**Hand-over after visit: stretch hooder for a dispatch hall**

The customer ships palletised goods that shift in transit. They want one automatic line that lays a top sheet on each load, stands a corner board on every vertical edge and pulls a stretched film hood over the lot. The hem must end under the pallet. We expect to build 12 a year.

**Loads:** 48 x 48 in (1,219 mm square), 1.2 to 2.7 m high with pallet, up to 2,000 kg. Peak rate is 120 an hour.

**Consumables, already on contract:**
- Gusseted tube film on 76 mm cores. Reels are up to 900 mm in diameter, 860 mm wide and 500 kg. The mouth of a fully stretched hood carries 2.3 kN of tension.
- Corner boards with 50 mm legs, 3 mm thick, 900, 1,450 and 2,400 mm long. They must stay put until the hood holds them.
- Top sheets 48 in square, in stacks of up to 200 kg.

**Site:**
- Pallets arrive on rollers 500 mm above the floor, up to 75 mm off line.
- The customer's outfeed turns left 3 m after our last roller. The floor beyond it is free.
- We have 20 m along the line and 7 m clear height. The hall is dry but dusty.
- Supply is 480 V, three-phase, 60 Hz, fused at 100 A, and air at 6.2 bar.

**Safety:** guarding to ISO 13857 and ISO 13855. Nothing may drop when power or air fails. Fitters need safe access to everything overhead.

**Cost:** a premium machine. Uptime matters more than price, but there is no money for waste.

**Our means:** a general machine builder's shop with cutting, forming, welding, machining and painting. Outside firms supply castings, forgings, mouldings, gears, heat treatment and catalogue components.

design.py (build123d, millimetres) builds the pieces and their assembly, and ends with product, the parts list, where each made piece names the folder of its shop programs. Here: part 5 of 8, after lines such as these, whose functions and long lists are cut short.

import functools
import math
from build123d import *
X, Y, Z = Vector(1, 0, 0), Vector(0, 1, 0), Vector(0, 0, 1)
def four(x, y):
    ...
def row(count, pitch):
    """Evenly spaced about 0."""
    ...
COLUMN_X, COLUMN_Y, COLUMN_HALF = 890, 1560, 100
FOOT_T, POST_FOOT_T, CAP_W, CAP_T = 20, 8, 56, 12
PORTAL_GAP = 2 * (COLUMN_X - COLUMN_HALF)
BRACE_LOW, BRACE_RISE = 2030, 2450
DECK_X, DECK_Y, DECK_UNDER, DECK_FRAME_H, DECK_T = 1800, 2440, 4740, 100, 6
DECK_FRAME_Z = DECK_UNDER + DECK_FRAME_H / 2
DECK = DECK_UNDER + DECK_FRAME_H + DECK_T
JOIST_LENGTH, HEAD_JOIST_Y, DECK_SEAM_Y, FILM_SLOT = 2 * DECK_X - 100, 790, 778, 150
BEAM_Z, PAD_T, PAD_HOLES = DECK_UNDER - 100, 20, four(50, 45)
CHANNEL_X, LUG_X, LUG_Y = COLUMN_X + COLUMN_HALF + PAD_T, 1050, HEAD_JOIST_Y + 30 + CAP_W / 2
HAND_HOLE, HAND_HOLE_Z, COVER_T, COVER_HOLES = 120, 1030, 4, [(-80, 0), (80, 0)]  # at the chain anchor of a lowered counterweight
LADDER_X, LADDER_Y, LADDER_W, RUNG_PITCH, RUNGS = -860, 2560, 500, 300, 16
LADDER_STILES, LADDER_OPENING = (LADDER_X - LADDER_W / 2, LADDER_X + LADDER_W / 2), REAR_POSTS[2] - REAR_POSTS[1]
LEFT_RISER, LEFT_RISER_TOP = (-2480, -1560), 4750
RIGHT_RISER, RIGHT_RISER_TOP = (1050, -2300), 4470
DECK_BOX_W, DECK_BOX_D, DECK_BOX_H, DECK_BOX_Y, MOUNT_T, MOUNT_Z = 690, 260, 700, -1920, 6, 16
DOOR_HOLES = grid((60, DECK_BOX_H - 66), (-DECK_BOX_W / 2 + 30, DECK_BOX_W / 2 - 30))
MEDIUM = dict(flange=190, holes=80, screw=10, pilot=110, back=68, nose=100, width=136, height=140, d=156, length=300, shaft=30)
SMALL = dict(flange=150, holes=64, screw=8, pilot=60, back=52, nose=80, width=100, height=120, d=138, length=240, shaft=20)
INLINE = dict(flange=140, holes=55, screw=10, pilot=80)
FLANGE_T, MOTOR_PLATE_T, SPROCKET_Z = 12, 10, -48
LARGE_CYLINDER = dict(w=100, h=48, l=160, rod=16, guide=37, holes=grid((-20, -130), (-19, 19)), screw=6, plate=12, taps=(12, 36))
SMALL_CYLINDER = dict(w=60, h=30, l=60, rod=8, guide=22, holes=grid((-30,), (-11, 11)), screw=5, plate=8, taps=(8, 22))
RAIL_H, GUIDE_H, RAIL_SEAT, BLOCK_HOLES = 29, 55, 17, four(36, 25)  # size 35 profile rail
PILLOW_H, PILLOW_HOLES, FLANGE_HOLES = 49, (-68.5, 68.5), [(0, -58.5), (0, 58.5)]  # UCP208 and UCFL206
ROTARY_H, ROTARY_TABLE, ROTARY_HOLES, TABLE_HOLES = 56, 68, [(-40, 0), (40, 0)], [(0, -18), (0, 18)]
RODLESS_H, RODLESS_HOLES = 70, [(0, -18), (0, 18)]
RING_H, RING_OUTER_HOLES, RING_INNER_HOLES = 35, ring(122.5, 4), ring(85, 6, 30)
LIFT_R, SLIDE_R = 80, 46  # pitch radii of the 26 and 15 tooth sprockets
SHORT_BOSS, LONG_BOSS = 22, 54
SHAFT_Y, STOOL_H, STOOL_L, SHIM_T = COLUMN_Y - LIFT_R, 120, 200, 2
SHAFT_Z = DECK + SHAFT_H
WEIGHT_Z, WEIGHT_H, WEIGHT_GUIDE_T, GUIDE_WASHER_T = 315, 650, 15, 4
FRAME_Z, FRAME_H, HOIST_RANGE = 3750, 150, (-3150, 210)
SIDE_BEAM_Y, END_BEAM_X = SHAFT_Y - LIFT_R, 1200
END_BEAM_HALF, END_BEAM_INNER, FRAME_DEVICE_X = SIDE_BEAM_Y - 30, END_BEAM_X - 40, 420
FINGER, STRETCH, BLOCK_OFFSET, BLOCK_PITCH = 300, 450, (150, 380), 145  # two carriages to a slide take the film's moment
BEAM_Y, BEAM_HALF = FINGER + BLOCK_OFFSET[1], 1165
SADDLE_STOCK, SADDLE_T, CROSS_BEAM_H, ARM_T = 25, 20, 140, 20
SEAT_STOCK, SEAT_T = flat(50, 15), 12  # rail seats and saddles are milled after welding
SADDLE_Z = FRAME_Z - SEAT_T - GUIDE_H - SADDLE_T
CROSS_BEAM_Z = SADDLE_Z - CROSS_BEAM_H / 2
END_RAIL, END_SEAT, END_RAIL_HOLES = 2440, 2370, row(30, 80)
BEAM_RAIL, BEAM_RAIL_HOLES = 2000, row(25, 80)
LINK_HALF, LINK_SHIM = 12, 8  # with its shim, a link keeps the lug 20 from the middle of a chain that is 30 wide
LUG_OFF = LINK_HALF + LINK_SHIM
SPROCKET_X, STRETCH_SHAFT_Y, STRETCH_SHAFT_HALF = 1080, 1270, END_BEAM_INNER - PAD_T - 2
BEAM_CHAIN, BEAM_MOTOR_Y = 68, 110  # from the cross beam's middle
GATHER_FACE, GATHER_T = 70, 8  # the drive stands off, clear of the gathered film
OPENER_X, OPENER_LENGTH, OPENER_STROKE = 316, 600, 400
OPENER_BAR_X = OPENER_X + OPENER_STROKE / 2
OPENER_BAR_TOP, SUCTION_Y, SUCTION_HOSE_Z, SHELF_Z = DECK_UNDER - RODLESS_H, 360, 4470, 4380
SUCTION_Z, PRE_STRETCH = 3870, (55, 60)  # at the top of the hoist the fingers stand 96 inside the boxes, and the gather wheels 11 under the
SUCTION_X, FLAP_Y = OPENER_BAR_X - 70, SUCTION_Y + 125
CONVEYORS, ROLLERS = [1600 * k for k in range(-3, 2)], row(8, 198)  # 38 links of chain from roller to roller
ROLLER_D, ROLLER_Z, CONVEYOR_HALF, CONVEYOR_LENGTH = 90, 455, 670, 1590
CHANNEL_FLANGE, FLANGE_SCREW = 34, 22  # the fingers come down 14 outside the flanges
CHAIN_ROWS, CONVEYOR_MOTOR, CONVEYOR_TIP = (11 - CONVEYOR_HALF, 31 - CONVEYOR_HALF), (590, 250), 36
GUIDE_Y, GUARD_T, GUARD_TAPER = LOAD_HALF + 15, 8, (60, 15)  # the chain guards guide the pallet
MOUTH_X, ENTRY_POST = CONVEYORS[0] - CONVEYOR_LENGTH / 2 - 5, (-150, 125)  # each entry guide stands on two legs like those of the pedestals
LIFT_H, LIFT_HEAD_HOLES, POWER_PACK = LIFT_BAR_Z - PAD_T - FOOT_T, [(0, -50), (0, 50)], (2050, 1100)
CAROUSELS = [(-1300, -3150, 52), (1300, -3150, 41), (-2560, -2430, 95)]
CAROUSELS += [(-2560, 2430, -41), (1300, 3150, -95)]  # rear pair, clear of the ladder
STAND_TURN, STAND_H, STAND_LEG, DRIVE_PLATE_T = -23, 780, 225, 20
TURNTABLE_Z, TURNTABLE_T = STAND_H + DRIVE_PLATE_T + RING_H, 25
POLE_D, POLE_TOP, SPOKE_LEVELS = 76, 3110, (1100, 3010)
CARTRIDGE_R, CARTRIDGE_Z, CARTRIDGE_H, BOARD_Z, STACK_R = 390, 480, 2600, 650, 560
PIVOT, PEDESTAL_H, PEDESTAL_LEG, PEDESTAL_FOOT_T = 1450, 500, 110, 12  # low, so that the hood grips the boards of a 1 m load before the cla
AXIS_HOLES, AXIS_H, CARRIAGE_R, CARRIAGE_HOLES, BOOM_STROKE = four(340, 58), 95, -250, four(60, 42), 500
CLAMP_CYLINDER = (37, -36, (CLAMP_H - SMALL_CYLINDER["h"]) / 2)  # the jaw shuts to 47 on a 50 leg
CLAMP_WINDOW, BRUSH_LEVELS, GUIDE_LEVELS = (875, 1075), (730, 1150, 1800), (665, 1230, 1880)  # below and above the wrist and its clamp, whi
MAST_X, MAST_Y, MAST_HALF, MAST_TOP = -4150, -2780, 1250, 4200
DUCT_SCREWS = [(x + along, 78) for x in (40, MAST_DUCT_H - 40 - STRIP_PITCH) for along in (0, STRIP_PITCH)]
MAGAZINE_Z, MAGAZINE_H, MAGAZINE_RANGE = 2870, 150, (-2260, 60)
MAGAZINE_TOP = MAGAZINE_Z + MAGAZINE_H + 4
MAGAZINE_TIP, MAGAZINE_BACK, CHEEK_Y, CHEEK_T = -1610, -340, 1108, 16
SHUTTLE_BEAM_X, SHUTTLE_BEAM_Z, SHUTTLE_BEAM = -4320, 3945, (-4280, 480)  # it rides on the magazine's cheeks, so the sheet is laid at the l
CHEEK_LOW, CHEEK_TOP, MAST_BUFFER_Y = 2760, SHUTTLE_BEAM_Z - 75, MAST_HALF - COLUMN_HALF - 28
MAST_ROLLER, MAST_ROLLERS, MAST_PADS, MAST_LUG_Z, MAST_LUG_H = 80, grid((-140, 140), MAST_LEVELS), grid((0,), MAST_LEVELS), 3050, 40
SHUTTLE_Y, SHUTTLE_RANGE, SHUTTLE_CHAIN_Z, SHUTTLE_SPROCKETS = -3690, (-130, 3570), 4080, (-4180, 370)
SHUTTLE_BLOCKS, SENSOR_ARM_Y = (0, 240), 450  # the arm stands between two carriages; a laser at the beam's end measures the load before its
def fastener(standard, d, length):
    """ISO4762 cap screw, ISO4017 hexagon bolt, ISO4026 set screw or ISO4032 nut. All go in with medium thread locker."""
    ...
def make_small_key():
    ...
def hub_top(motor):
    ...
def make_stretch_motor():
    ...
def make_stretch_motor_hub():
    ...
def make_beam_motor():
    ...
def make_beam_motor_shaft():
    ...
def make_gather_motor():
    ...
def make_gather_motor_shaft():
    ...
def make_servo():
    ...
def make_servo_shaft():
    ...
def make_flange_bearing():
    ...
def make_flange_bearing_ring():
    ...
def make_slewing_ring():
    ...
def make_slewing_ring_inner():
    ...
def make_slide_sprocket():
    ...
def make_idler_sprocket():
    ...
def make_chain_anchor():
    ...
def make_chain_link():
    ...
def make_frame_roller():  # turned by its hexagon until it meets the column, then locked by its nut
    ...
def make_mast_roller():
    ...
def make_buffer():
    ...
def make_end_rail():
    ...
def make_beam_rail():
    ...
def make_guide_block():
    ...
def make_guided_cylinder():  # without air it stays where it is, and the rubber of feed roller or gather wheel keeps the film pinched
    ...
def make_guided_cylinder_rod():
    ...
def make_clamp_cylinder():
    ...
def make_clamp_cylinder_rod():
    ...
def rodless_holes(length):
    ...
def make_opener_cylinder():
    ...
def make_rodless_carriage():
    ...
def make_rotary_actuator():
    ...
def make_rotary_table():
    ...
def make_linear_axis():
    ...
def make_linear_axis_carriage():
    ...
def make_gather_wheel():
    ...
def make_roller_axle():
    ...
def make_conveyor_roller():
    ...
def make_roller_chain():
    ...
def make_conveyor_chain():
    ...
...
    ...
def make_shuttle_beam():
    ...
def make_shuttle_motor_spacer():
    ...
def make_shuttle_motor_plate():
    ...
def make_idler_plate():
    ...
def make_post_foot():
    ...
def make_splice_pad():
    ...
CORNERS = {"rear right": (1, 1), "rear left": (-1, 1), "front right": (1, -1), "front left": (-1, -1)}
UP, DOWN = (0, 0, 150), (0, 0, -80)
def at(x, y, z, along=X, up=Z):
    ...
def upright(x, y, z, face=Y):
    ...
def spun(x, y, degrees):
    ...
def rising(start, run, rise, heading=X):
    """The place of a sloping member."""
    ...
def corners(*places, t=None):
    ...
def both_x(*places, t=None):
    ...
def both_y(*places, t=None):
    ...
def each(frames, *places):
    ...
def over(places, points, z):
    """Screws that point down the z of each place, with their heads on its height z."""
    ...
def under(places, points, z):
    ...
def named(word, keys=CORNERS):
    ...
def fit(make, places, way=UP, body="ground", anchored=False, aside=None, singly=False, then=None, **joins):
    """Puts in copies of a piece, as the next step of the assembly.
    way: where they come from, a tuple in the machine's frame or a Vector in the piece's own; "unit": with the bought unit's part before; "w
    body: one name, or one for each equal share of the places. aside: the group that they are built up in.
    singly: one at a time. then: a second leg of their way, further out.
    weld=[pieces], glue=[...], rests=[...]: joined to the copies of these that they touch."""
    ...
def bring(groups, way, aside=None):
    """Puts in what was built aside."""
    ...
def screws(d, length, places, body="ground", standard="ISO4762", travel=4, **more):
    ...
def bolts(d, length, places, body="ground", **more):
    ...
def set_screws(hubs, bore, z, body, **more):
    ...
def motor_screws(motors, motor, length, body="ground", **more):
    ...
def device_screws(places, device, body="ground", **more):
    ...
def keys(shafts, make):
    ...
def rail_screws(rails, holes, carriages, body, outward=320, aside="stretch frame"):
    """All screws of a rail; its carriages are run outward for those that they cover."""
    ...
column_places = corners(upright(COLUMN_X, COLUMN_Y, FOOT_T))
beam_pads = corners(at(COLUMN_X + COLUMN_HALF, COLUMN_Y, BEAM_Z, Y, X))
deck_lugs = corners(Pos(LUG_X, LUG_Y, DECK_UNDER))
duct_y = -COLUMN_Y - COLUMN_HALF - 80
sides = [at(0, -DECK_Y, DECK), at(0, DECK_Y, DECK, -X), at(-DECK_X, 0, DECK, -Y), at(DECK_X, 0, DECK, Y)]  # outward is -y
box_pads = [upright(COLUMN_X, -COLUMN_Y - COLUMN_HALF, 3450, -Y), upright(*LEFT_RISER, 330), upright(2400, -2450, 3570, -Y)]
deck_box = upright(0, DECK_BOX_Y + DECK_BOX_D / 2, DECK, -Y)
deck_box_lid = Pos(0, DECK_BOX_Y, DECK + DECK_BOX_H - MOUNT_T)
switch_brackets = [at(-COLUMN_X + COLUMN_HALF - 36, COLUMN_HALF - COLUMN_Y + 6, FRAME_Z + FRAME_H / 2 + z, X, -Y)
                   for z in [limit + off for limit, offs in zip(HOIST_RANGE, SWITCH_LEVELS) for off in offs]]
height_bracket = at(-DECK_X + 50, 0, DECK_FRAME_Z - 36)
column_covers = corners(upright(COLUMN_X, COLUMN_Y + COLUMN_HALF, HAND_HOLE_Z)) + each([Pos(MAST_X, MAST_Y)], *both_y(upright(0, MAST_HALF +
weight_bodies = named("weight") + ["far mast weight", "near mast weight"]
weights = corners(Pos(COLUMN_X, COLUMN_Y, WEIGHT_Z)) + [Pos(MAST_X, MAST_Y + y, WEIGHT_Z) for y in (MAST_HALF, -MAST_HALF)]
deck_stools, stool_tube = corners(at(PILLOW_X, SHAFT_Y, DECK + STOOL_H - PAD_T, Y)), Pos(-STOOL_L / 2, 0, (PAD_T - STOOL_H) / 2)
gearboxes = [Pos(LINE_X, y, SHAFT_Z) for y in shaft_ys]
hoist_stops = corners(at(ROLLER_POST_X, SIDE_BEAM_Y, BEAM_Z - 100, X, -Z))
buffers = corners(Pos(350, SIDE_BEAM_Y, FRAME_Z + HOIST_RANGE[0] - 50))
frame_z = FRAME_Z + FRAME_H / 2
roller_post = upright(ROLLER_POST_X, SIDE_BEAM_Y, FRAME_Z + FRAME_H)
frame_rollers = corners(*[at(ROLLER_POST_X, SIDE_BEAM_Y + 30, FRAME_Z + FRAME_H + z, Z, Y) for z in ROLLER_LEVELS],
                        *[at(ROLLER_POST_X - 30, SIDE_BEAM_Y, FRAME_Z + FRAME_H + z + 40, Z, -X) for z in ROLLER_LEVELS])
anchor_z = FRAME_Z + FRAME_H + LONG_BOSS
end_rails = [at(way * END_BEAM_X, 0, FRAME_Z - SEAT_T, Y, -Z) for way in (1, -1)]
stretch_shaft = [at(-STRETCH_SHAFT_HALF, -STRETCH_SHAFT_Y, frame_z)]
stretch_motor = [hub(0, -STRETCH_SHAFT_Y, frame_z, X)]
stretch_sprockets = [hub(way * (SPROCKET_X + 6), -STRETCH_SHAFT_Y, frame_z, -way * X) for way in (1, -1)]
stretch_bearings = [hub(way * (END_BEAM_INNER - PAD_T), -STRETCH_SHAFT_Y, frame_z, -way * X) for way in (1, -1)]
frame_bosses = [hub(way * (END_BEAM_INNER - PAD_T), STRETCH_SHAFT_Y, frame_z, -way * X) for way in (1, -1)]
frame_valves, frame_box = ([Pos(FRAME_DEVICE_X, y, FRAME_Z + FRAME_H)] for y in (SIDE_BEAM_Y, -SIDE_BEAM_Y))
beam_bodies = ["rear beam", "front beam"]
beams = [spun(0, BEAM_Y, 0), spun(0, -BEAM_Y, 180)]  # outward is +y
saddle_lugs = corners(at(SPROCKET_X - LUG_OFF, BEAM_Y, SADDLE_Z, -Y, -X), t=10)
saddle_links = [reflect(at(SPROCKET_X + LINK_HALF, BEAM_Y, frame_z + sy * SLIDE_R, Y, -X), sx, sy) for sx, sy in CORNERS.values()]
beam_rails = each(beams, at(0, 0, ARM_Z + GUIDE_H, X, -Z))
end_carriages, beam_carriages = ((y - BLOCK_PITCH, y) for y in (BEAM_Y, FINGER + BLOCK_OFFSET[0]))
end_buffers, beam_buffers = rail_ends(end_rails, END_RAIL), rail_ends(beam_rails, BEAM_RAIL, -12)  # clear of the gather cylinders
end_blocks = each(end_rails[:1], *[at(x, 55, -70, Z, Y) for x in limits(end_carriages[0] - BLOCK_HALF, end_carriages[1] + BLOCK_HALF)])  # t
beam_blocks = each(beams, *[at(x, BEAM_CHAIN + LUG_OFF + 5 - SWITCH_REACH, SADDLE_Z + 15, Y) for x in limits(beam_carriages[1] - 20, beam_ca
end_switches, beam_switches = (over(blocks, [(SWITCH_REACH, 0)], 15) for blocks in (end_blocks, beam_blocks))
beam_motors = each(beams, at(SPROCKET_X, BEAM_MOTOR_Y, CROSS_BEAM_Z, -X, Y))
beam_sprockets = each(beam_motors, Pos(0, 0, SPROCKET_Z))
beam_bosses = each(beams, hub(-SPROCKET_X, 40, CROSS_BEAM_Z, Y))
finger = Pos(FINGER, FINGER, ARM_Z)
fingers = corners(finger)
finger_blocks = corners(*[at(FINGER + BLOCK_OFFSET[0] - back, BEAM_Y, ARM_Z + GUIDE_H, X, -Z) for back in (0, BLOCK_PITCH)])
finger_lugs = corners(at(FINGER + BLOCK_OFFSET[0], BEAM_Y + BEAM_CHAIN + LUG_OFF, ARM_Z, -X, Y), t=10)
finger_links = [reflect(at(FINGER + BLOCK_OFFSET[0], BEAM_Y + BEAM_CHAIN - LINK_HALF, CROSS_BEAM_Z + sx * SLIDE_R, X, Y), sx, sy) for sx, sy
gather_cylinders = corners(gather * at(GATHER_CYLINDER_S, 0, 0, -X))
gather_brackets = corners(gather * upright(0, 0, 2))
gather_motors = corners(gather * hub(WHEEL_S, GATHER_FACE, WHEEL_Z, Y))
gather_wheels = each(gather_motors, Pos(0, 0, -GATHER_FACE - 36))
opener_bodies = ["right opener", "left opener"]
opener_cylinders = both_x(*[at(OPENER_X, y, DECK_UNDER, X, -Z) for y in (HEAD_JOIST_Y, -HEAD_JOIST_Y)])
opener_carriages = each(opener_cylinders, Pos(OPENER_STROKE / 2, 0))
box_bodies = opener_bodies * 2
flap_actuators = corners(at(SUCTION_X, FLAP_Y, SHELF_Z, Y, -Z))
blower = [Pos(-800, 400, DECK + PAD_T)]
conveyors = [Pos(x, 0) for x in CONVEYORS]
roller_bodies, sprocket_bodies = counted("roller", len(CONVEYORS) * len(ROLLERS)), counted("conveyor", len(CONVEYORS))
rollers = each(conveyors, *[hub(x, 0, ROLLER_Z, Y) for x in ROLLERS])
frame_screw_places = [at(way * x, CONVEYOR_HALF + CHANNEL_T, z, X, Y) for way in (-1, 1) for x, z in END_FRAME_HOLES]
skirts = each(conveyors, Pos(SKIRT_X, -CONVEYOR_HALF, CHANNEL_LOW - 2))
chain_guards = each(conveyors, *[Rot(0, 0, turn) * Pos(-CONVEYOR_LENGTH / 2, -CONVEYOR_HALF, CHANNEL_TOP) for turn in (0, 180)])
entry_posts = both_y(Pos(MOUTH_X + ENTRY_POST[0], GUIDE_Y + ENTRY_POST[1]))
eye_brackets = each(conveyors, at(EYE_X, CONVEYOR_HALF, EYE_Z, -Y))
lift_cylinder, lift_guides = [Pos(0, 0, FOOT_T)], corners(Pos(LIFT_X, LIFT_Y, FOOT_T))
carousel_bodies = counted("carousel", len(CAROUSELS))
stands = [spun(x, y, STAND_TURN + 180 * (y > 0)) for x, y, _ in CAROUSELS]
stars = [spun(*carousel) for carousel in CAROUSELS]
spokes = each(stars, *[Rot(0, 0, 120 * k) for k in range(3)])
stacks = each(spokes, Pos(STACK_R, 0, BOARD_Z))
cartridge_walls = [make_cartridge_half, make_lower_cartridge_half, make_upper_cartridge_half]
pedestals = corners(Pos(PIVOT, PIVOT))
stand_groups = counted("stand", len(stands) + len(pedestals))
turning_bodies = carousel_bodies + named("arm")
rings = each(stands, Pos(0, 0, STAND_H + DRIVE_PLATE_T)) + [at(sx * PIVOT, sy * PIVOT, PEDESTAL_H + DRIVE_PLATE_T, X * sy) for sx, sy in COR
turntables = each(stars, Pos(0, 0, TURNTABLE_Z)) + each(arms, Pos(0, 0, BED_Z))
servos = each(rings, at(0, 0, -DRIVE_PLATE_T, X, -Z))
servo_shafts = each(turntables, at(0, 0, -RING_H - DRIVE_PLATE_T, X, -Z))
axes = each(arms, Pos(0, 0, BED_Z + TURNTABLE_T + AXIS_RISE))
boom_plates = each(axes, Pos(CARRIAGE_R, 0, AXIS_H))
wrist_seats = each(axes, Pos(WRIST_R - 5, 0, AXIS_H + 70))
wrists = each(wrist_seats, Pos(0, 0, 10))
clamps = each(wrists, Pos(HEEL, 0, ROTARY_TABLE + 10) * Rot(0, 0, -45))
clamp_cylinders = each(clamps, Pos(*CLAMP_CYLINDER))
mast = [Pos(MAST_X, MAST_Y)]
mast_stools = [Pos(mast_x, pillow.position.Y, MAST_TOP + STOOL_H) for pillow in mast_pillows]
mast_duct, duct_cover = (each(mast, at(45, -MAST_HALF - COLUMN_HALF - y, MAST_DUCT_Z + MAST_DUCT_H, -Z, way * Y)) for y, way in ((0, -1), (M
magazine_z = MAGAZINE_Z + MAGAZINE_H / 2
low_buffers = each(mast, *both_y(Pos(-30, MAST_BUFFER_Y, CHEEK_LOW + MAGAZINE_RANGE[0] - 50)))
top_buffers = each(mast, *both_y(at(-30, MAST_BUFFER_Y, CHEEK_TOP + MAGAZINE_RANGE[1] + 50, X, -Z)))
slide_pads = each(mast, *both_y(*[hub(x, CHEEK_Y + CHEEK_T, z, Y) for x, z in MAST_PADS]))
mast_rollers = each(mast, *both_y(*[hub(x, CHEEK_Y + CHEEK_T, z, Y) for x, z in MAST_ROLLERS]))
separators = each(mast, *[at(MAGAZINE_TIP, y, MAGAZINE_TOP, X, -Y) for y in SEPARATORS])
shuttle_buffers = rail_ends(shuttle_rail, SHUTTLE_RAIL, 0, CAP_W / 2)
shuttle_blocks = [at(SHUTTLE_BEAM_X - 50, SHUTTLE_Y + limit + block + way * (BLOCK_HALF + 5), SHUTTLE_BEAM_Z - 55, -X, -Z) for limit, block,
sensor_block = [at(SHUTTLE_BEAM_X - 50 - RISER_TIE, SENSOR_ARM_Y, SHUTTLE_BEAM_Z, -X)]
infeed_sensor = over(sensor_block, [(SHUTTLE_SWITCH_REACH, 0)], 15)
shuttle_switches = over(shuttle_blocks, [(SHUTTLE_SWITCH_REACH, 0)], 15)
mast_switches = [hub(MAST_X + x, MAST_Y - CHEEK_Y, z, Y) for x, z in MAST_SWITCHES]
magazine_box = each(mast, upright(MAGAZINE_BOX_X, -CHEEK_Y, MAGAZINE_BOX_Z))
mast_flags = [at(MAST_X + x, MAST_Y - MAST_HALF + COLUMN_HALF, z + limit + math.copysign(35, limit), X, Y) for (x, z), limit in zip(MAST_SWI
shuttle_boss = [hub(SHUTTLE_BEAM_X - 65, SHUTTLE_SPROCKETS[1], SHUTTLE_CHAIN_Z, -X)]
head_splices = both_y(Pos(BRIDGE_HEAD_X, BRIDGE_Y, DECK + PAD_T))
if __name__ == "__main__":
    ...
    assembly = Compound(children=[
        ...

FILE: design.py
        *fit(make_guide_pad, over(lift_guides + lift_cylinder, [(0, 0)], LIFT_H), DOWN, "lift", aside="lift table", weld=[make_lift_bar, make_lift_head]),  # Guide pad
        *fit(make_lift_tie, both_y(at(0, 126, 0, X, -Y), t=12), DOWN, "lift", aside="lift table", weld=[make_lift_bar, make_lift_head]),  # Lift tie
        *bring(["lift table"], (0, 0, 400)),  # Lift tie
        *screws(16, 45, over(lift_cylinder, [(0, 0)], LIFT_H + PAD_T), "lift", travel=80),  # Screw M16x45
        *screws(12, 35, over(lift_guides, LIFT_HEAD_HOLES, LIFT_H + PAD_T), "lift", travel=80),  # Screw M12x35

        # Conveyor rollers
        *fit(make_conveyor_channel, each(conveyors, Pos(-CONVEYOR_LENGTH / 2, CONVEYOR_HALF)), (0, 60, 0)),  # Conveyor channel
        *fit(make_eye_bracket, eye_brackets, X * 60, weld=[make_conveyor_channel]),  # Eye bracket
        *fit(make_photo_eye, under(eye_brackets, [(120, 0)], 0), Z * 35),  # Photo eye
        *screws(10, 20, each(conveyors, *frame_screw_places)),  # Screw M10x20
        *fit(make_roller_axle, rollers, (0, -60, 0)),  # Roller axle
        *fit(make_conveyor_roller, rollers, "unit", roller_bodies),  # Conveyor roller
        *fit(make_conveyor_chain, each(conveyors, at(CONVEYOR_MOTOR[0], CHAIN_ROWS[1], CONVEYOR_MOTOR[1], (ROLLERS[-1] - CONVEYOR_MOTOR[0], 0, ROLLER_Z - CONVEYOR_MOTOR[1]), Y)), "wound"),  # Conveyor chain
        *fit(make_roller_chain, each(conveyors, *[at(x, CHAIN_ROWS[k % 2], ROLLER_Z, X, Y) for k, x in enumerate(ROLLERS[:-1])]), "wound"),  # Roller chain
        *fit(make_conveyor_channel, each(conveyors, spun(CONVEYOR_LENGTH / 2, -CONVEYOR_HALF, 180)), (0, -60, 0)),  # Conveyor channel
        *screws(10, 20, each(conveyors, *each([Rot(0, 0, 180)], *frame_screw_places))),  # Screw M10x20
        *fit(make_conveyor_chain_guard, chain_guards),  # Conveyor chain guard
        *screws(8, 16, over(chain_guards, [(CONVEYOR_LENGTH / 2 + x, -FLANGE_SCREW) for x in GUARD_SCREWS], GUARD_T)),  # Screw M8x16
        *fit(make_post_base, entry_posts, anchored=True),  # Post base
        *fit(make_pedestal_leg, each(entry_posts, *[upright(x, 0, FOOT_T) for x in row(2, 70)]), weld=[make_post_base]),  # Pedestal leg
        *fit(make_entry_guide, both_y(Pos(MOUTH_X, GUIDE_Y, FOOT_T + PEDESTAL_H - PEDESTAL_FOOT_T), t=20), weld=[make_pedestal_leg]),  # Entry guide
        *fit(make_motor_chain_guard, skirts, (0, -80, 0)),  # Motor chain guard
        *screws(5, 10, under(skirts, [(x, -FLANGE_SCREW) for x in SKIRT_SCREWS], 0)),  # Screw M5x10

        # Stands of the carousels and arms, with their servos and slewing rings
        *fit(make_stand_leg, each(stands, *[upright(*leg, 0) for leg in four(STAND_LEG, STAND_LEG)]), anchored=True, aside=stand_groups[:len(stands)]),  # Stand leg
        *fit(make_stand_rail, each(stands, *[Rot(0, 0, 90 * k) * Pos(25 - STAND_LEG, -STAND_LEG, 300) for k in range(4)]), Y * -80, aside=stand_groups[:len(stands)], weld=[make_stand_leg]),  # Stand rail
        *fit(make_stand_top, each(stands, Pos(0, 0, STAND_H)), aside=stand_groups[:len(stands)], weld=[make_stand_leg]),  # Stand top
        *fit(make_stand_panel, each(stands, at(0, -STAND_LEG - 12, 550, X, -Y)), Z * 60, aside=stand_groups[:len(stands)], weld=[make_stand_leg]),  # Stand panel
        *fit(make_pedestal_foot, pedestals, anchored=True, aside=stand_groups[len(stands):]),  # Pedestal foot
        *fit(make_pedestal_leg, each(pedestals, *[upright(*leg, PEDESTAL_FOOT_T) for leg in four(PEDESTAL_LEG, PEDESTAL_LEG)]), aside=stand_groups[len(stands):], weld=[make_pedestal_foot]),  # Pedestal leg
        *fit(make_pedestal_top, each(pedestals, Pos(0, 0, PEDESTAL_H)), aside=stand_groups[len(stands):], weld=[make_pedestal_leg]),  # Pedestal top
        *fit(make_servo, servos, Z * 90, aside=stand_groups),  # Servo
        *fit(make_servo_shaft, servo_shafts, "unit", turning_bodies),  # Servo shaft
        *motor_screws(servos, INLINE, 25, travel=330, aside=stand_groups),  # Screw M10x25
        *bring(stand_groups, UP),  # Servo
        *fit(make_slewing_ring, rings),  # Slewing ring
        *fit(make_slewing_ring_inner, each(turntables, Pos(0, 0, -RING_H)), "unit", turning_bodies),  # Slewing ring inner
        *screws(12, 35, over(rings, RING_OUTER_HOLES, 17)),  # Screw M12x35

        # Placing arms
        *fit(make_arm_bed, turntables[len(CAROUSELS):], body=named("arm")),  # Arm bed
        *screws(10, 40, over(turntables[len(CAROUSELS):], RING_INNER_HOLES, TURNTABLE_T), named("arm")),  # Screw M10x40
        *fit(make_linear_axis, axes, body=named("arm")),  # Linear axis
        *fit(make_linear_axis_carriage, each(axes, Pos(CARRIAGE_R, 0)), "unit", named("boom")),  # Linear axis carriage
        *screws(8, 65, over(axes, AXIS_HOLES, 15), named("arm")),  # Screw M8x65
        *fit(make_boom_plate, boom_plates, body=named("boom"), aside=named("boom")),  # Boom plate
        *fit(make_boom, each(boom_plates, Pos(-70, 0, 40)), body=named("boom"), aside=named("boom"), weld=[make_boom_plate]),  # Boom
        *fit(make_rotary_seat, wrist_seats, body=named("boom"), aside=named("boom"), weld=[make_boom]),  # Rotary seat
        *bring(named("boom"), UP),  # Boom
        *screws(8, 25, over(boom_plates, CARRIAGE_HOLES, 10), named("boom")),  # Screw M8x25
        *fit(make_rotary_actuator, wrists, body=named("boom")),  # Rotary actuator
        *fit(make_rotary_table, wrists, "unit", named("wrist")),  # Rotary table
        *screws(8, 65, over(wrists, ROTARY_HOLES, ROTARY_H), named("boom")),  # Screw M8x65
        *fit(make_clamp_foot, each(clamps, Pos(0, 0, -10)), body=named("wrist"), aside=named("wrist")),  # Clamp foot
        *fit(make_clamp_vee, each(clamps, upright(-5, -5, 0)), body=named("wrist"), aside=named("wrist"), weld=[make_clamp_foot]),  # Clamp vee
        *fit(make_clamp_shelf, each(clamps, Pos(0, 0, CLAMP_CYLINDER[2] - 10)), Y * -40, named("wrist"), aside=named("wrist"), weld=[make_clamp_vee]),  # Clamp shelf
        *bring(named("wrist"), UP),  # Clamp vee
        *screws(6, 20, over(wrists, TABLE_HOLES, ROTARY_TABLE + 10), named("wrist")),  # Screw M6x20
        *fit(make_clamp_cylinder, clamp_cylinders, body=named("wrist")),  # Clamp cylinder
        *fit(make_clamp_cylinder_rod, clamp_cylinders, "unit", named("clamp")),  # Clamp cylinder rod
        *screws(5, 40, over(clamp_cylinders, SMALL_CYLINDER["holes"], SMALL_CYLINDER["h"]), named("wrist")),  # Screw M5x40
        *fit(make_clamp_jaw, each(clamp_cylinders, at(10, 0, 0, Y, X)), Z * 40, named("clamp")),  # Clamp jaw
        *screws(5, 10, each(clamp_cylinders, *[at(14, 0, z, Z, X) for z in SMALL_CYLINDER["taps"]]), named("clamp")),  # Screw M5x10

        # Carousels
        *fit(make_turntable, turntables[:len(CAROUSELS)], body=carousel_bodies, aside=carousel_bodies),  # Turntable
        *fit(make_carousel_pole, each(stars, upright(0, 0, TURNTABLE_Z + TURNTABLE_T)), body=carousel_bodies, aside=carousel_bodies, weld=[make_turntable]),  # Carousel pole
        *fit(make_spoke_collar, each(stars, *[Pos(0, 0, z - 8) for z in SPOKE_LEVELS]), (0, 0, 2100), carousel_bodies, aside=carousel_bodies, weld=[make_carousel_pole]),  # Spoke collar
        *fit(make_pole_cap, each(stars, Pos(0, 0, POLE_TOP)), body=carousel_bodies, aside=carousel_bodies, weld=[make_carousel_pole]),  # Pole cap
        *fit(make_spoke, each(spokes, *[Pos(POLE_D / 2, 0, z + 30) for z in SPOKE_LEVELS]), X * 80, carousel_bodies, aside=carousel_bodies, weld=[make_spoke_collar]),  # Spoke
        *fit(make_cartridge_half, each(spokes, upright(CARTRIDGE_R, 0, CARTRIDGE_Z, X)), Z * 80, carousel_bodies, aside=carousel_bodies, weld=[make_spoke]),  # Cartridge half
        *fit(make_lower_cartridge_half, each(spokes, at(CARTRIDGE_R, 0, CLAMP_WINDOW[0], -Z, X)), Z * 80, carousel_bodies, aside=carousel_bodies, weld=[make_spoke, make_cartridge_half]),  # Lower cartridge half
        *fit(make_upper_cartridge_half, each(spokes, at(CARTRIDGE_R, 0, CARTRIDGE_Z + CARTRIDGE_H, -Z, X)), Z * 80, carousel_bodies, aside=carousel_bodies, weld=[make_spoke, make_cartridge_half]),  # Upper cartridge half
        *fit(make_retaining_brush, each(spokes, *both_y(*[at(STACK_R - 26, 51, z, Z, -Y) for z in BRUSH_LEVELS])), Z * 15, carousel_bodies, aside=carousel_bodies, weld=cartridge_walls),  # Retaining brush
        *fit(make_board_guide, each(spokes, *both_y(*[Pos(CARTRIDGE_R + 15, 44, z) for z in GUIDE_LEVELS])), X * 150, carousel_bodies, aside=carousel_bodies, weld=cartridge_walls),  # Board guide
        *fit(make_cartridge_floor, each(spokes, Pos(CARTRIDGE_R, 0, BOARD_Z - 4)), X * 180, carousel_bodies, aside=carousel_bodies, weld=[make_cartridge_half, make_lower_cartridge_half]),  # Cartridge floor
        *bring(carousel_bodies, (0, 0, 450)),  # Cartridge half
        *screws(10, 40, over(turntables[:len(CAROUSELS)], RING_INNER_HOLES, TURNTABLE_T), carousel_bodies),  # Screw M10x40
        *fit(make_short_corner_boards, stacks[::3], Z * 2500, carousel_bodies, rests=[make_cartridge_floor]),  # Short corner boards
        *fit(make_middle_corner_boards, stacks[1::3], Z * 2500, carousel_bodies, rests=[make_cartridge_floor]),  # Middle corner boards
        *fit(make_corner_boards, stacks[2::3], Z * 2500, carousel_bodies, rests=[make_cartridge_floor]),  # Corner boards

        # Feet, columns and portals; fillet welds
        *fit(make_column_foot, corners(Pos(COLUMN_X, COLUMN_Y)) + [Pos(0, duct_y), Pos(LEFT_RISER[0], LEFT_RISER[1] - 40), Pos(RIGHT_RISER[0], RIGHT_RISER[1] - 40)], anchored=True),  # Column foot
        *fit(make_column, column_places, weld=[make_column_foot]),  # Column
        *fit(make_brace, both_y(rising((-PORTAL_GAP / 2, COLUMN_Y + 30, BRACE_LOW), PORTAL_GAP, BRACE_RISE)), (0, 0, 400), weld=[make_column]),  # Brace
        *fit(make_brace, both_y(rising((PORTAL_GAP / 2, COLUMN_Y + 70, BRACE_LOW), PORTAL_GAP, BRACE_RISE, -X)), (0, 0, 400), weld=[make_column]),  # Brace
        *fit(make_head_beam, both_y(at(-PORTAL_GAP / 2, COLUMN_Y + 50, BEAM_Z)), (0, 0, 250), weld=[make_column]),  # Head beam
        *fit(make_outrigger, corners(at(COLUMN_X, COLUMN_Y + COLUMN_HALF, DECK_UNDER - 40, Y)), weld=[make_column]),  # Outrigger
        *fit(make_duct_post, [upright(0, duct_y, FOOT_T)], (0, -150, 0), weld=[make_column_foot, make_head_beam]),  # Duct post
        *fit(make_left_riser, [upright(*LEFT_RISER, FOOT_T, -Y)], weld=[make_column_foot]),  # Left riser
        *fit(make_right_riser, [upright(*RIGHT_RISER, FOOT_T, -Y)], weld=[make_column_foot]),  # Right riser
        *fit(make_left_riser, [upright(*LEFT_RISER, (FOOT_T + LEFT_RISER_TOP) / 2, -Y)], weld=[make_left_riser]),  # Left riser
        *fit(make_right_riser, [upright(*RIGHT_RISER, (FOOT_T + RIGHT_RISER_TOP) / 2, -Y)], weld=[make_right_riser]),  # Right riser
        *fit(make_right_riser_tie, [at(COLUMN_X + 70, RIGHT_RISER[1], 3850, Y)], weld=[make_column, make_right_riser]),  # Right riser tie
        *fit(make_post_foot, [Pos(2400, -2420)] + [Pos(x, LADDER_Y) for x in LADDER_STILES] + corners(Pos(350, SIDE_BEAM_Y)), anchored=True),  # Post foot
        *fit(make_enclosure_post, [upright(2400, -2420, POST_FOOT_T)], weld=[make_post_foot]),  # Enclosure post
        *fit(make_box_pad, box_pads, Z * 60, weld=[make_column, make_left_riser, make_enclosure_post]),  # Box pad
        *fit(make_buffer_stand, corners(upright(350, SIDE_BEAM_Y, POST_FOOT_T)), weld=[make_post_foot]),  # Buffer stand
        *fit(make_tapped_cap, each(buffers, Pos(0, 0, -CAP_T)), weld=[make_buffer_stand]),  # Tapped cap
        *fit(make_buffer, buffers),  # Buffer

        # Mast of the sheet dispenser
        *fit(make_column_foot, each(mast, *both_y(Pos(0, MAST_HALF), Pos(-1340, MAST_HALF))), anchored=True),  # Column foot
        *fit(make_mast_column, each(mast, *both_y(upright(0, MAST_HALF, FOOT_T))), weld=[make_column_foot]),  # Mast column
        *fit(make_mast_base_beam, each(mast, *both_y(at(-COLUMN_HALF, MAST_HALF, FOOT_T + 100, -X))), weld=[make_column_foot, make_mast_column]),  # Mast base beam
        *fit(make_mast_gusset, each(mast, *both_y(at(-COLUMN_HALF, MAST_HALF - 6, FOOT_T + 200, -X, Y), t=12)), weld=[make_mast_column, make_mast_base_beam]),  # Mast gusset
        *fit(make_mast_cross_beam, each(mast, at(-30, COLUMN_HALF - MAST_HALF, CHEEK_LOW + MAGAZINE_RANGE[0] - 125 - CAP_T, Y)), (-200, 0, 0), weld=[make_mast_column]),  # Mast cross beam
        *fit(make_sensor_bracket, switch_brackets, X * 60, weld=[make_column]),  # Sensor bracket
        *fit(make_mast_flag, mast_flags, Z * 60, weld=[make_mast_column]),  # Mast flag
        *fit(make_tapped_cap, each(low_buffers, Pos(0, 0, -CAP_T)), weld=[make_mast_cross_beam]),  # Tapped cap
        *fit(make_buffer, low_buffers),  # Buffer

        # Sheet magazine
        *fit(make_magazine_arm, each(mast, *both_y(Pos(MAGAZINE_TIP, CHEEK_Y - 30, magazine_z))), body="magazine", aside="magazine"),  # Magazine arm
        *fit(make_magazine_beam, each(mast, *[at(x, 60 - CHEEK_Y, magazine_z, Y) for x in (MAGAZINE_TIP + 30, MAGAZINE_BACK - 30)]), (0, 0, 200), "magazine", aside="magazine", weld=[make_magazine_arm]),  # Magazine beam
        *fit(make_magazine_rib, each(mast, *both_y(Pos(MAGAZINE_TIP + 60, 360, magazine_z))), (0, 0, 200), "magazine", aside="magazine", weld=[make_magazine_beam]),  # Magazine rib
        *fit(make_magazine_cheek, each(mast, *both_y(at(0, -CHEEK_Y, 0, X, -Y), t=CHEEK_T)), DOWN, "magazine", aside="magazine", weld=[make_magazine_arm]),  # Magazine cheek
        *fit(make_magazine_lug, each(mast, *both_y(at(2 * LIFT_R, CHEEK_Y + CHEEK_T, MAST_LUG_Z, Y))), X * 60, "magazine", aside="magazine", weld=[make_magazine_cheek]),  # Magazine lug
        *fit(make_magazine_deck, each(mast, Pos(0, 0, MAGAZINE_TOP - 4)), body="magazine", aside="magazine", weld=[make_magazine_arm, make_magazine_beam, make_magazine_rib]),  # Magazine deck
        *fit(make_sheet_guide, each(mast, *[upright(x, -CHEEK_Y, MAGAZINE_TOP, X) for x in (-1320, -740)], *[upright(x, 380, MAGAZINE_TOP, -X) for x in (-1150, -570)]), body="magazine", aside="magazine", weld=[make_magazine_deck]),  # Sheet guide
        *fit(make_back_guide, each(mast, at(MAGAZINE_BACK - 310, 60 - CHEEK_Y, MAGAZINE_TOP, X, -Y)), body="magazine", aside="magazine", weld=[make_magazine_deck]),  # Back guide
        *fit(make_low_guide, each(mast, at(-980, -CHEEK_Y + 10, MAGAZINE_TOP, X, -Y)), body="magazine", aside="magazine", weld=[make_magazine_deck]),  # Low guide
        *fit(make_separator_plate, separators, body="magazine", aside="magazine", weld=[make_magazine_deck]),  # Separator plate
        *fit(make_separator_rod, each(separators, at(-45, 360, 12, Y)), body="magazine", aside="magazine", weld=[make_separator_plate]),  # Separator rod
        *fit(make_shuttle_beam, [at(SHUTTLE_BEAM_X, SHUTTLE_BEAM[0], SHUTTLE_BEAM_Z, Y)], body="magazine", aside="magazine", weld=[make_magazine_cheek]),  # Shuttle beam
        *fit(make_shuttle_motor_spacer, [at(SHUTTLE_BEAM_X - 50, SHUTTLE_SPROCKETS[0], SHUTTLE_BEAM_Z, -X)], X * 60, "magazine", aside="magazine", weld=[make_shuttle_beam]),  # Shuttle motor spacer
        *fit(make_shuttle_motor_plate, [at(SHUTTLE_BEAM_X - 135, SHUTTLE_SPROCKETS[0], SHUTTLE_CHAIN_Z, Y, X)], (-60, 0, 0), "magazine", aside="magazine", weld=[make_shuttle_motor_spacer]),  # Shuttle motor plate
        *fit(make_idler_plate, [at(SHUTTLE_BEAM_X - 65, SHUTTLE_SPROCKETS[1], SHUTTLE_CHAIN_Z, Y, X)], (-60, 0, 0), "magazine", aside="magazine", weld=[make_shuttle_beam]),  # Idler plate
        *fit(make_short_boss, shuttle_boss, Z * 60, "magazine", aside="magazine", weld=[make_idler_plate]),  # Short boss
        *fit(make_tapped_cap, each(shuttle_buffers, Pos(0, 0, -CAP_T)), X * 60, "magazine", aside="magazine", weld=[make_shuttle_beam]),  # Tapped cap
        *fit(make_shuttle_switch_block, shuttle_blocks, X * 60, "magazine", aside="magazine", weld=[make_shuttle_beam]),  # Shuttle switch block
        *fit(make_left_riser_tie, [at(SHUTTLE_BEAM_X - 50, SENSOR_ARM_Y, SHUTTLE_BEAM_Z, -X)], X * 60, "magazine", aside="magazine", weld=[make_shuttle_beam]),  # Left riser tie
        *fit(make_shuttle_switch_block, sensor_block, X * 60, "magazine", aside="magazine", weld=[make_left_riser_tie]),  # Shuttle switch block
        *fit(make_height_sensor, infeed_sensor, Z * 35, "magazine", aside="magazine"),  # Height sensor
        *fit(make_buffer, shuttle_buffers, Z * 15, "magazine", aside="magazine"),  # Buffer
        *fit(make_proximity_switch, mast_switches + shuttle_switches, Z * 35, "magazine", aside="magazine"),  # Proximity switch
        *fit(make_frame_terminal_box, magazine_box, Z * 60, "magazine", aside="magazine"),  # Frame terminal box
        *device_screws(magazine_box, "frame box", "magazine", aside="magazine"),  # Screw M6x10

        *fit(make_slide_pad, slide_pads, Z * 60, "magazine", aside="magazine"),  # Slide pad
        *screws(12, 35, under(slide_pads, [(0, 0)], -CHEEK_T), "magazine", aside="magazine"),  # Screw M12x35
        *fit(make_mast_roller, mast_rollers, Z * 50, "magazine", aside="magazine"),  # Mast roller
        *fit(fastener("ISO4032", 24, 0), under(mast_rollers, [(0, 0)], -CHEEK_T), Z * 30, "magazine", aside="magazine"),  # Nut M24
        *fit(make_chain_anchor, each(mast, *both_y(Pos(2 * LIFT_R, MAST_HALF, MAST_LUG_Z + MAST_LUG_H / 2))), body="magazine", aside="magazine"),  # Chain anchor
        *bring(["magazine"], (0, 0, 1500)),  # Magazine deck
        *fit(make_tapped_cap, each(top_buffers, Pos(0, 0, -CAP_T)), weld=[make_mast_column]),  # Tapped cap
        *fit(make_buffer, top_buffers[:1], Z * 15),  # Buffer
        *fit(make_buffer, top_buffers[1:], Z * 15),  # Buffer

        # Mast head
        *fit(make_mast_cap, each(mast, *both_y(Pos(0, -MAST_HALF, MAST_TOP), t=PAD_T)), weld=[make_mast_column]),  # Mast cap
        *fit(make_bearing_stool, each(mast_stools, stool_tube), weld=[make_mast_cap]),  # Bearing stool
        *fit(make_stool_pad, mast_stools, weld=[make_bearing_stool]),  # Stool pad
        *fit(make_mast_duct_half, mast_duct, (0, -100, 0), weld=[make_mast_column]),  # Mast duct half
        *fit(make_door_strip, over(duct_cover, DUCT_SCREWS[::2], 2), (0, -60, 0), weld=[make_mast_duct_half]),  # Door strip
        *fit(make_mast_duct_half, duct_cover, (0, -220, 0)),  # Mast duct half
        *screws(6, 10, under(duct_cover, DUCT_SCREWS, 0)),  # Screw M6x10
        *fit(make_near_chain_guard, each(mast, upright(COLUMN_HALF - 40, -MAST_HALF - COLUMN_HALF - 2, 1560)), (0, -100, 0), weld=[make_mast_column]),  # Near chain guard
        *fit(make_far_chain_guard, each(mast, at(70, MAST_HALF + COLUMN_HALF + 2, 3400, -Z, -Y)), (0, 100, 0), weld=[make_mast_column]),  # Far chain guard

        # Counterweights, lowered into the columns
        *fit(make_counterweight, each(weights, upright(0, 0, 0)), body=weight_bodies, aside=weight_bodies),  # Counterweight
        *fit(make_weight_guide, each(weights, at(0, 0, 0, X, -Z), Pos(0, 0, WEIGHT_H)), Z * 60, weight_bodies, aside=weight_bodies),  # Weight guide
        *fit(make_guide_washer, under(weights, [(0, 0)], -WEIGHT_GUIDE_T), Z * 30, weight_bodies, aside=weight_bodies),  # Guide washer
        *screws(16, 45, under(weights, [(0, 0)], -WEIGHT_GUIDE_T - GUIDE_WASHER_T), weight_bodies, aside=weight_bodies),  # Screw M16x45
        *fit(make_chain_anchor, over(weights, [(0, 0)], WEIGHT_H + WEIGHT_GUIDE_T), body=weight_bodies, aside=weight_bodies),  # Chain anchor
        *bring(weight_bodies, (0, 0, DECK_UNDER)),  # Counterweight
        *fit(make_column_cover, column_covers, Z * 40, singly=True, then=(-200, 0, 0)),  # Column cover
        *screws(6, 10, over(column_covers, COVER_HOLES, COVER_T)),  # Screw M6x10

        # Stretch frame, built on trestles
        *fit(make_frame_side_beam, both_y(at(-END_BEAM_X - 40, SIDE_BEAM_Y, frame_z)), body="frame", aside="stretch frame"),  # Frame side beam
        *fit(make_end_beam, both_x(at(END_BEAM_X, -END_BEAM_HALF, frame_z, Y)), (0, 0, 200), "frame", aside="stretch frame", weld=[make_frame_side_beam]),  # End beam
        *fit(make_end_rail_seat, each(end_rails, Pos(-END_SEAT / 2, 0, SEAT_STOCK["h"] / 2 - SEAT_T)), DOWN, "frame", aside="stretch frame", weld=[make_end_beam]),  # End rail seat
        *fit(make_stop_lug, each(end_buffers, Pos(0, 0, -CAP_T)), DOWN, "frame", aside="stretch frame", weld=[make_end_beam]),  # Stop lug
        *fit(make_switch_block, end_blocks, Z * 60, "frame", aside="stretch frame", weld=[make_end_beam]),  # Switch block
        *fit(make_bearing_pad, each(stretch_bearings, Pos(0, 0, -PAD_T)), Z * 60, "frame", aside="stretch frame", weld=[make_end_beam]),  # Bearing pad
        *fit(make_idler_pad, each(frame_bosses, Pos(0, 0, -PAD_T)), Z * 60, "frame", aside="stretch frame", weld=[make_end_beam]),  # Idler pad
        *fit(make_roller_post, corners(roller_post), body="frame", aside="stretch frame", weld=[make_frame_side_beam]),  # Roller post
        *fit(make_long_boss, corners(Pos(COLUMN_X, SIDE_BEAM_Y, FRAME_Z + FRAME_H)) + frame_bosses, Z * 60, "frame", aside="stretch frame", weld=[make_frame_side_beam, make_idler_pad]),  # Long boss
        *fit(make_stretch_motor_plate, [at(-MOTOR_PLATE_T, -STRETCH_SHAFT_Y, frame_z, Y, X)], (0, 100, 0), "frame", aside="stretch frame", weld=[make_frame_side_beam]),  # Stretch motor plate
        *fit(make_frame_roller, frame_rollers, Z * 85, "frame", aside="stretch frame"),  # Frame roller
        *fit(fastener("ISO4032", 16, 0), under(frame_rollers, [(0, 0)], -60), Z * 25, "frame", aside="stretch frame"),  # Nut M16
        *fit(make_chain_anchor, corners(Pos(COLUMN_X, SIDE_BEAM_Y, anchor_z)), body="frame", aside="stretch frame"),  # Chain anchor
        *fit(make_stretch_shaft, stretch_shaft, body="stretch shaft", aside="stretch drive"),  # Stretch shaft
        *fit(make_small_key, keys(stretch_shaft, make_stretch_shaft), body="stretch shaft", aside="stretch drive"),  # Small key
        *fit(make_stretch_motor, stretch_motor, (1250, 0, 0), "frame", aside="stretch drive"),  # Stretch motor
        *fit(make_stretch_motor_hub, stretch_motor, "unit", "stretch shaft"),  # Stretch motor hub
        *fit(make_slide_sprocket, stretch_sprockets, Z * -130, "stretch shaft", aside="stretch drive"),  # Slide sprocket
        *fit(make_flange_bearing, stretch_bearings, Z * -60, "frame", aside="stretch drive"),  # Flange bearing
        *fit(make_flange_bearing_ring, stretch_bearings, "unit", "stretch shaft"),  # Flange bearing ring
        *set_screws(stretch_motor, 30, hub_top(MEDIUM) - 12, "stretch shaft", aside="stretch drive"),  # Set screw M8x12
        *set_screws(stretch_sprockets, 30, 24, "stretch shaft", aside="stretch drive"),  # Set screw M8x12
        *set_screws(stretch_bearings, 30, 37, "stretch shaft", aside="stretch drive"),  # Set screw M8x12
        *bring(["stretch drive"], (0, 0, 250), aside="stretch frame"),  # Stretch shaft
        *bolts(14, 30, over(stretch_bearings, FLANGE_HOLES, 13), "frame", travel=1, aside="stretch frame"),  # Bolt M14x30
        *motor_screws(stretch_motor, MEDIUM, 25, "frame", aside="stretch frame"),  # Screw M10x25
        *fit(make_idler_sprocket, over(frame_bosses, [(0, 0)], LONG_BOSS), Z * 60, "frame", aside="stretch frame"),  # Idler sprocket
        *bolts(16, 30, over(frame_bosses, [(0, 0)], LONG_BOSS + 12), "frame", aside="stretch frame"),  # Bolt M16x30
        *fit(make_valve_manifold, frame_valves, body="frame", aside="stretch frame"),  # Valve manifold
        *fit(make_frame_terminal_box, frame_box, body="frame", aside="stretch frame"),  # Frame terminal box
        *device_screws(frame_valves, "valves", "frame", aside="stretch frame"),  # Screw M6x10
        *device_screws(frame_box, "frame box", "frame", aside="stretch frame"),  # Screw M6x10
        *fit(make_buffer, end_buffers, Z * 15, "frame", aside="stretch frame"),  # Buffer
        *fit(make_proximity_switch, end_switches, Z * 35, "frame", aside="stretch frame"),  # Proximity switch
        *fit(make_end_rail, end_rails, DOWN, "frame", aside="stretch frame"),  # End rail
        *fit(make_guide_block, each(end_rails, *[Pos(way * y, 0) for way in (1, -1) for y in (BEAM_Y, BEAM_Y - BLOCK_PITCH)]), "unit", beam_bodies * 2),  # Guide block
        *rail_screws(end_rails, END_RAIL_HOLES, end_carriages, "frame"),  # Screw M8x25

        # Cross beams
        *fit(make_cross_beam, each(beams, Pos(-BEAM_HALF, 0, CROSS_BEAM_Z)), body=beam_bodies, aside=beam_bodies),  # Cross beam
        *fit(make_beam_rail_seat, each(beam_rails, Pos(-BEAM_RAIL / 2, 0, SEAT_STOCK["h"] / 2 - SEAT_T)), DOWN, beam_bodies, aside=beam_bodies, weld=[make_cross_beam]),  # Beam rail seat
        *fit(make_stop_lug, each(beam_buffers, Pos(0, 0, -CAP_T)), DOWN, beam_bodies, aside=beam_bodies, weld=[make_cross_beam]),  # Stop lug
        *fit(make_switch_block, beam_blocks, Z * 60, beam_bodies, aside=beam_bodies, weld=[make_cross_beam]),  # Switch block
        *fit(make_saddle, [at(sx * END_BEAM_X, sy * (BEAM_Y - BLOCK_PITCH / 2), SADDLE_Z, sx * Y) for sx, sy in CORNERS.values()], body=beam_bodies, aside=beam_bodies, weld=[make_cross_beam]),  # Saddle
        *fit(make_saddle_lug, saddle_lugs, body=beam_bodies, aside=beam_bodies, weld=[make_cross_beam]),  # Saddle lug
        *fit(make_short_boss, beam_bosses, Z * 60, beam_bodies, aside=beam_bodies, weld=[make_cross_beam]),  # Short boss
        *fit(make_motor_spacer, each(beams, *[upright(SPROCKET_X + x, (BEAM_MOTOR_Y - MOTOR_PLATE_T + 40) / 2, CROSS_BEAM_Z - 25, X) for x in (-74, 74)]), X * -200, beam_bodies, aside=beam_bodies, weld=[make_cross_beam]),  # Motor spacer
        *fit(make_motor_plate, each(beam_motors, Pos(0, 0, -MOTOR_PLATE_T)), Z * 60, beam_bodies, aside=beam_bodies, weld=[make_motor_spacer]),  # Motor plate
        *bring(beam_bodies, (0, 0, -300), aside="stretch frame"),  # Cross beam
        *screws(8, 30, under(corners(*[at(END_BEAM_X, y, SADDLE_Z, Y) for y in (BEAM_Y, BEAM_Y - BLOCK_PITCH)]), BLOCK_HOLES, 0), beam_bodies, aside="stretch frame"),  # Screw M8x30
        *fit(make_chain_link, saddle_links, (0, 0, 150), beam_bodies, aside="stretch frame"),  # Chain link
        *fit(make_link_shim, over(saddle_links, [(0, 0)], 2 * LINK_HALF), X * 80, beam_bodies, aside="stretch frame"),  # Link shim
        *screws(10, 40, over(saddle_links, [(0, 0)], LINK_HALF + LUG_OFF + 10), beam_bodies, aside="stretch frame"),  # Screw M10x40
        *fit(make_idler_sprocket, over(beam_bosses, [(0, 0)], SHORT_BOSS), Z * 60, beam_bodies, aside="stretch frame"),  # Idler sprocket
        *bolts(16, 30, over(beam_bosses, [(0, 0)], SHORT_BOSS + 12), beam_bodies, aside="stretch frame"),  # Bolt M16x30
        *fit(make_beam_motor, beam_motors, body=beam_bodies, aside=named("drive", beam_bodies)),  # Beam motor
        *fit(make_beam_motor_shaft, beam_motors, "unit", named("sprocket", beam_bodies)),  # Beam motor shaft
        *fit(make_slide_sprocket, beam_sprockets, Z * -60, named("sprocket", beam_bodies), aside=named("drive", beam_bodies)),  # Slide sprocket
        *set_screws(beam_sprockets, 30, 24, named("sprocket", beam_bodies), aside=named("drive", beam_bodies)),  # Set screw M8x12
        *bring(["rear beam drive"], (0, 80, 0), aside="stretch frame"),  # Beam motor
        *bring(["front beam drive"], (0, -80, 0), aside="stretch frame"),  # Beam motor
        *motor_screws(beam_motors, MEDIUM, 25, beam_bodies, aside="stretch frame"),  # Screw M10x25
        *fit(make_buffer, beam_buffers, Z * 15, beam_bodies, aside="stretch frame"),  # Buffer
        *fit(make_beam_rail, beam_rails, DOWN, beam_bodies, aside="stretch frame"),  # Beam rail
        *fit(make_guide_block, finger_blocks, "unit", named("finger")),  # Guide block
        *rail_screws(beam_rails, BEAM_RAIL_HOLES, beam_carriages, beam_bodies),  # Screw M8x25

        # Fingers with their gathering drives
        *fit(make_finger_arm, corners(finger * Pos(0, 0, -ARM_T), t=ARM_T), body=named("finger"), aside=named("finger")),  # Finger arm
        *fit(make_finger_lug, finger_lugs, body=named("finger"), aside=named("finger"), weld=[make_finger_arm]),  # Finger lug
        *fit(make_finger, fingers, body=named("finger"), aside=named("finger")),  # Finger
        *screws(16, 45, under(fingers, [(0, 0)], -ARM_T), named("finger"), aside=named("finger")),  # Screw M16x45
        *fit(make_guided_cylinder, gather_cylinders, body=named("finger"), aside=named("finger")),  # Guided cylinder
        *fit(make_guided_cylinder_rod, gather_cylinders, "unit", named("gather slide")),  # Guided cylinder rod
        *screws(6, 60, over(gather_cylinders, LARGE_CYLINDER["holes"], LARGE_CYLINDER["h"]), named("finger"), aside=named("finger")),  # Screw M6x60
        *fit(make_right_gather_bracket, gather_brackets[::3], body=named("gather slide")[::3], aside=named("finger")[::3]),  # Right gather bracket
        *fit(make_left_gather_bracket, gather_brackets[1:3], body=named("gather slide")[1:3], aside=named("finger")[1:3]),  # Left gather bracket
        *screws(6, 16, each(gather_cylinders, *[at(14 + GATHER_T, 0, z, Z, X) for z in LARGE_CYLINDER["taps"]]), named("gather slide"), aside=named("finger")),  # Screw M6x16
        *fit(make_gather_motor, gather_motors, Z * 90, named("gather slide"), aside=named("finger")),  # Gather motor
        *fit(make_gather_motor_shaft, gather_motors, "unit", named("gather wheel")),  # Gather motor shaft
        *motor_screws(gather_motors, SMALL, 20, named("gather slide"), aside=named("finger")),  # Screw M8x20
        *fit(make_gather_wheel, gather_wheels, Z * -70, named("gather wheel"), aside=named("finger")),  # Gather wheel
        *set_screws(gather_wheels, 20, 8, named("gather wheel"), aside=named("finger")),  # Set screw M8x12
        *bring(named("finger"), (0, 0, -450), aside="stretch frame"),  # Finger
        *screws(8, 30, over(finger_blocks, BLOCK_HOLES, GUIDE_H + ARM_T), named("finger"), aside="stretch frame"),  # Screw M8x30
        *fit(make_chain_link, finger_links, X * 120, named("finger"), aside="stretch frame"),  # Chain link
        *fit(make_link_shim, over(finger_links, [(0, 0)], 2 * LINK_HALF), X * 80, named("finger"), aside="stretch frame"),  # Link shim
        *screws(10, 40, over(finger_links, [(0, 0)], LINK_HALF + LUG_OFF + 10), named("finger"), aside="stretch frame"),  # Screw M10x40
        *fit(make_proximity_switch, beam_switches, Z * 35, beam_bodies, aside="stretch frame"),  # Proximity switch
        *bring(["stretch frame"], (0, 0, 1400)),  # Frame side beam

        # Side channels
        *fit(make_beam_pad, beam_pads, Z * 60, weld=[make_column]),  # Beam pad
        *fit(make_side_channel, [at(CHANNEL_X, -COLUMN_Y - COLUMN_HALF, BEAM_Z, Y, X), at(-CHANNEL_X, COLUMN_Y + COLUMN_HALF, BEAM_Z, -Y, -X)], Z * 100),  # Side channel
        *fit(make_tapped_cap, hoist_stops, Z * 15, weld=[make_side_channel]),  # Tapped cap
        *fit(make_buffer, each(hoist_stops, Pos(0, 0, CAP_T)), Z * 15),  # Buffer
        *bolts(16, 25, over(beam_pads, PAD_HOLES, PAD_T + 8)),  # Bolt M16x25

        # Deck frame, built on trestles
        *fit(make_front_edge_beam, each(sides[:1], Pos(-DECK_X, 25, DECK_FRAME_Z - DECK)), aside="deck"),  # Front edge beam
        *fit(make_rear_edge_beam, each(sides[1:2], Pos(-DECK_X, 25, DECK_FRAME_Z - DECK)), aside="deck"),  # Rear edge beam
        *fit(make_left_edge_beam, each(sides[2:3], Pos(50 - DECK_Y, 25, DECK_FRAME_Z - DECK)), aside="deck", weld=[make_front_edge_beam, make_rear_edge_beam]),  # Left edge beam
        *fit(make_right_edge_beam, each(sides[3:], Pos(50 - DECK_Y, 25, DECK_FRAME_Z - DECK)), aside="deck", weld=[make_front_edge_beam, make_rear_edge_beam]),  # Right edge beam
        *fit(make_joist, both_y(Pos(-JOIST_LENGTH / 2, SHAFT_Y, DECK_FRAME_Z)), aside="deck", weld=[make_left_edge_beam, make_right_edge_beam]),  # Joist
        *fit(make_head_joist, both_y(Pos(-JOIST_LENGTH / 2, HEAD_JOIST_Y, DECK_FRAME_Z)), aside="deck", weld=[make_left_edge_beam, make_right_edge_beam]),  # Head joist
        *fit(make_tapped_cap, deck_lugs, aside="deck", weld=[make_head_joist]),  # Tapped cap
        *fit(make_sensor_bracket, [height_bracket], X * 60, aside="deck", weld=[make_left_edge_beam]),  # Sensor bracket
        *fit(make_inner_plate, both_x(Pos(0, 0, DECK - DECK_T), t=DECK_T), aside="deck", weld=[make_head_joist, make_left_edge_beam, make_right_edge_beam]),  # Inner plate
        *[copy for place in corners(Pos(0, 0, DECK - DECK_T), t=DECK_T) for copy in fit(make_middle_plate, [place], aside="deck", weld=[make_head_joist, make_joist])],  # Middle plate
        *[copy for place in corners(Pos(0, 0, DECK - DECK_T), t=DECK_T) for copy in fit(make_walk_plate, [place], aside="deck", weld=[make_joist, make_front_edge_beam, make_rear_edge_beam])],  # Walk plate
        *fit(make_bearing_stool, each(deck_stools, stool_tube), aside="deck", weld=[make_walk_plate, make_middle_plate]),  # Bearing stool
        *fit(make_stool_pad, deck_stools, aside="deck", weld=[make_bearing_stool]),  # Stool pad
        *fit(make_gearbox_pad, each(gearboxes, Pos(0, 0, DECK - SHAFT_Z)) + each(blower, Pos(0, 0, -PAD_T)), aside="deck", weld=[make_walk_plate, make_middle_plate, make_inner_plate]),  # Gearbox pad
        *fit(make_deck_box, [deck_box], aside="deck", weld=[make_walk_plate]),  # Deck box
        *fit(make_mounting_plate, [deck_box * Pos(0, 0, MOUNT_Z - MOUNT_T)], (0, 0, DECK_BOX_H), aside="deck", weld=[make_deck_box]),  # Mounting plate
        *fit(make_door_strip, over([deck_box], DOOR_HOLES[:2], DECK_BOX_D - 3 - MOUNT_T), Z * -20, aside="deck", weld=[make_deck_box]),  # Door strip
        *fit(make_deck_box_lid, [deck_box_lid], aside="deck", weld=[make_deck_box]),  # Deck box lid
        *fit(make_splice_pad, each(head_splices, Pos(0, 0, -PAD_T)), aside="deck", weld=[make_middle_plate, make_inner_plate]),  # Splice pad
        *fit(make_height_sensor, over([height_bracket], [(54, 0)], 6), Z * 35, aside="deck", then=(120, 0, 0)),  # Height sensor

        # Opener
        *fit(make_opener_cylinder, opener_cylinders, DOWN, aside="deck"),  # Opener cylinder
        *fit(make_rodless_carriage, opener_carriages, "unit", opener_bodies),  # Rodless carriage
        *screws(8, 20, over(opener_cylinders, rodless_holes(OPENER_LENGTH), 12), aside="deck"),  # Screw M8x20
        *fit(make_opener_bar, both_x(at(OPENER_BAR_X, -HEAD_JOIST_Y - 45, OPENER_BAR_TOP - 30, Y)), body=opener_bodies, aside=opener_bodies),  # Opener bar
        *fit(make_suction_box, corners(upright(SUCTION_X, SUCTION_Y, SUCTION_Z, -X)), Z * 60, box_bodies, aside=box_bodies, weld=[make_opener_bar]),  # Suction box
        *fit(make_suction_box_cap, corners(at(SUCTION_X, SUCTION_Y, SUCTION_Z, X, -Z), Pos(SUCTION_X, SUCTION_Y, OPENER_BAR_TOP)), Z * 60, box_bodies, aside=box_bodies, weld=[make_suction_box]),  # Suction box cap
        *fit(make_rotary_seat, corners(at(SUCTION_X, FLAP_Y, SHELF_Z, Y)), X * 60, box_bodies, aside=box_bodies, weld=[make_suction_box]),  # Rotary seat
        *fit(make_rotary_actuator, flap_actuators, DOWN, box_bodies, aside=box_bodies),  # Rotary actuator
        *fit(make_rotary_table, each(flap_actuators, Rot(0, 0, 90)), "unit", named("flap")),  # Rotary table
        *screws(8, 65, over(flap_actuators, ROTARY_HOLES, ROTARY_H), box_bodies, aside=box_bodies),  # Screw M8x65
        *bring(opener_bodies, (0, 0, -30), aside="deck"),  # Opener bar
        *screws(8, 16, over(opener_carriages, RODLESS_HOLES, RODLESS_H + 3), opener_bodies, travel=60, aside="deck"),  # Screw M8x16
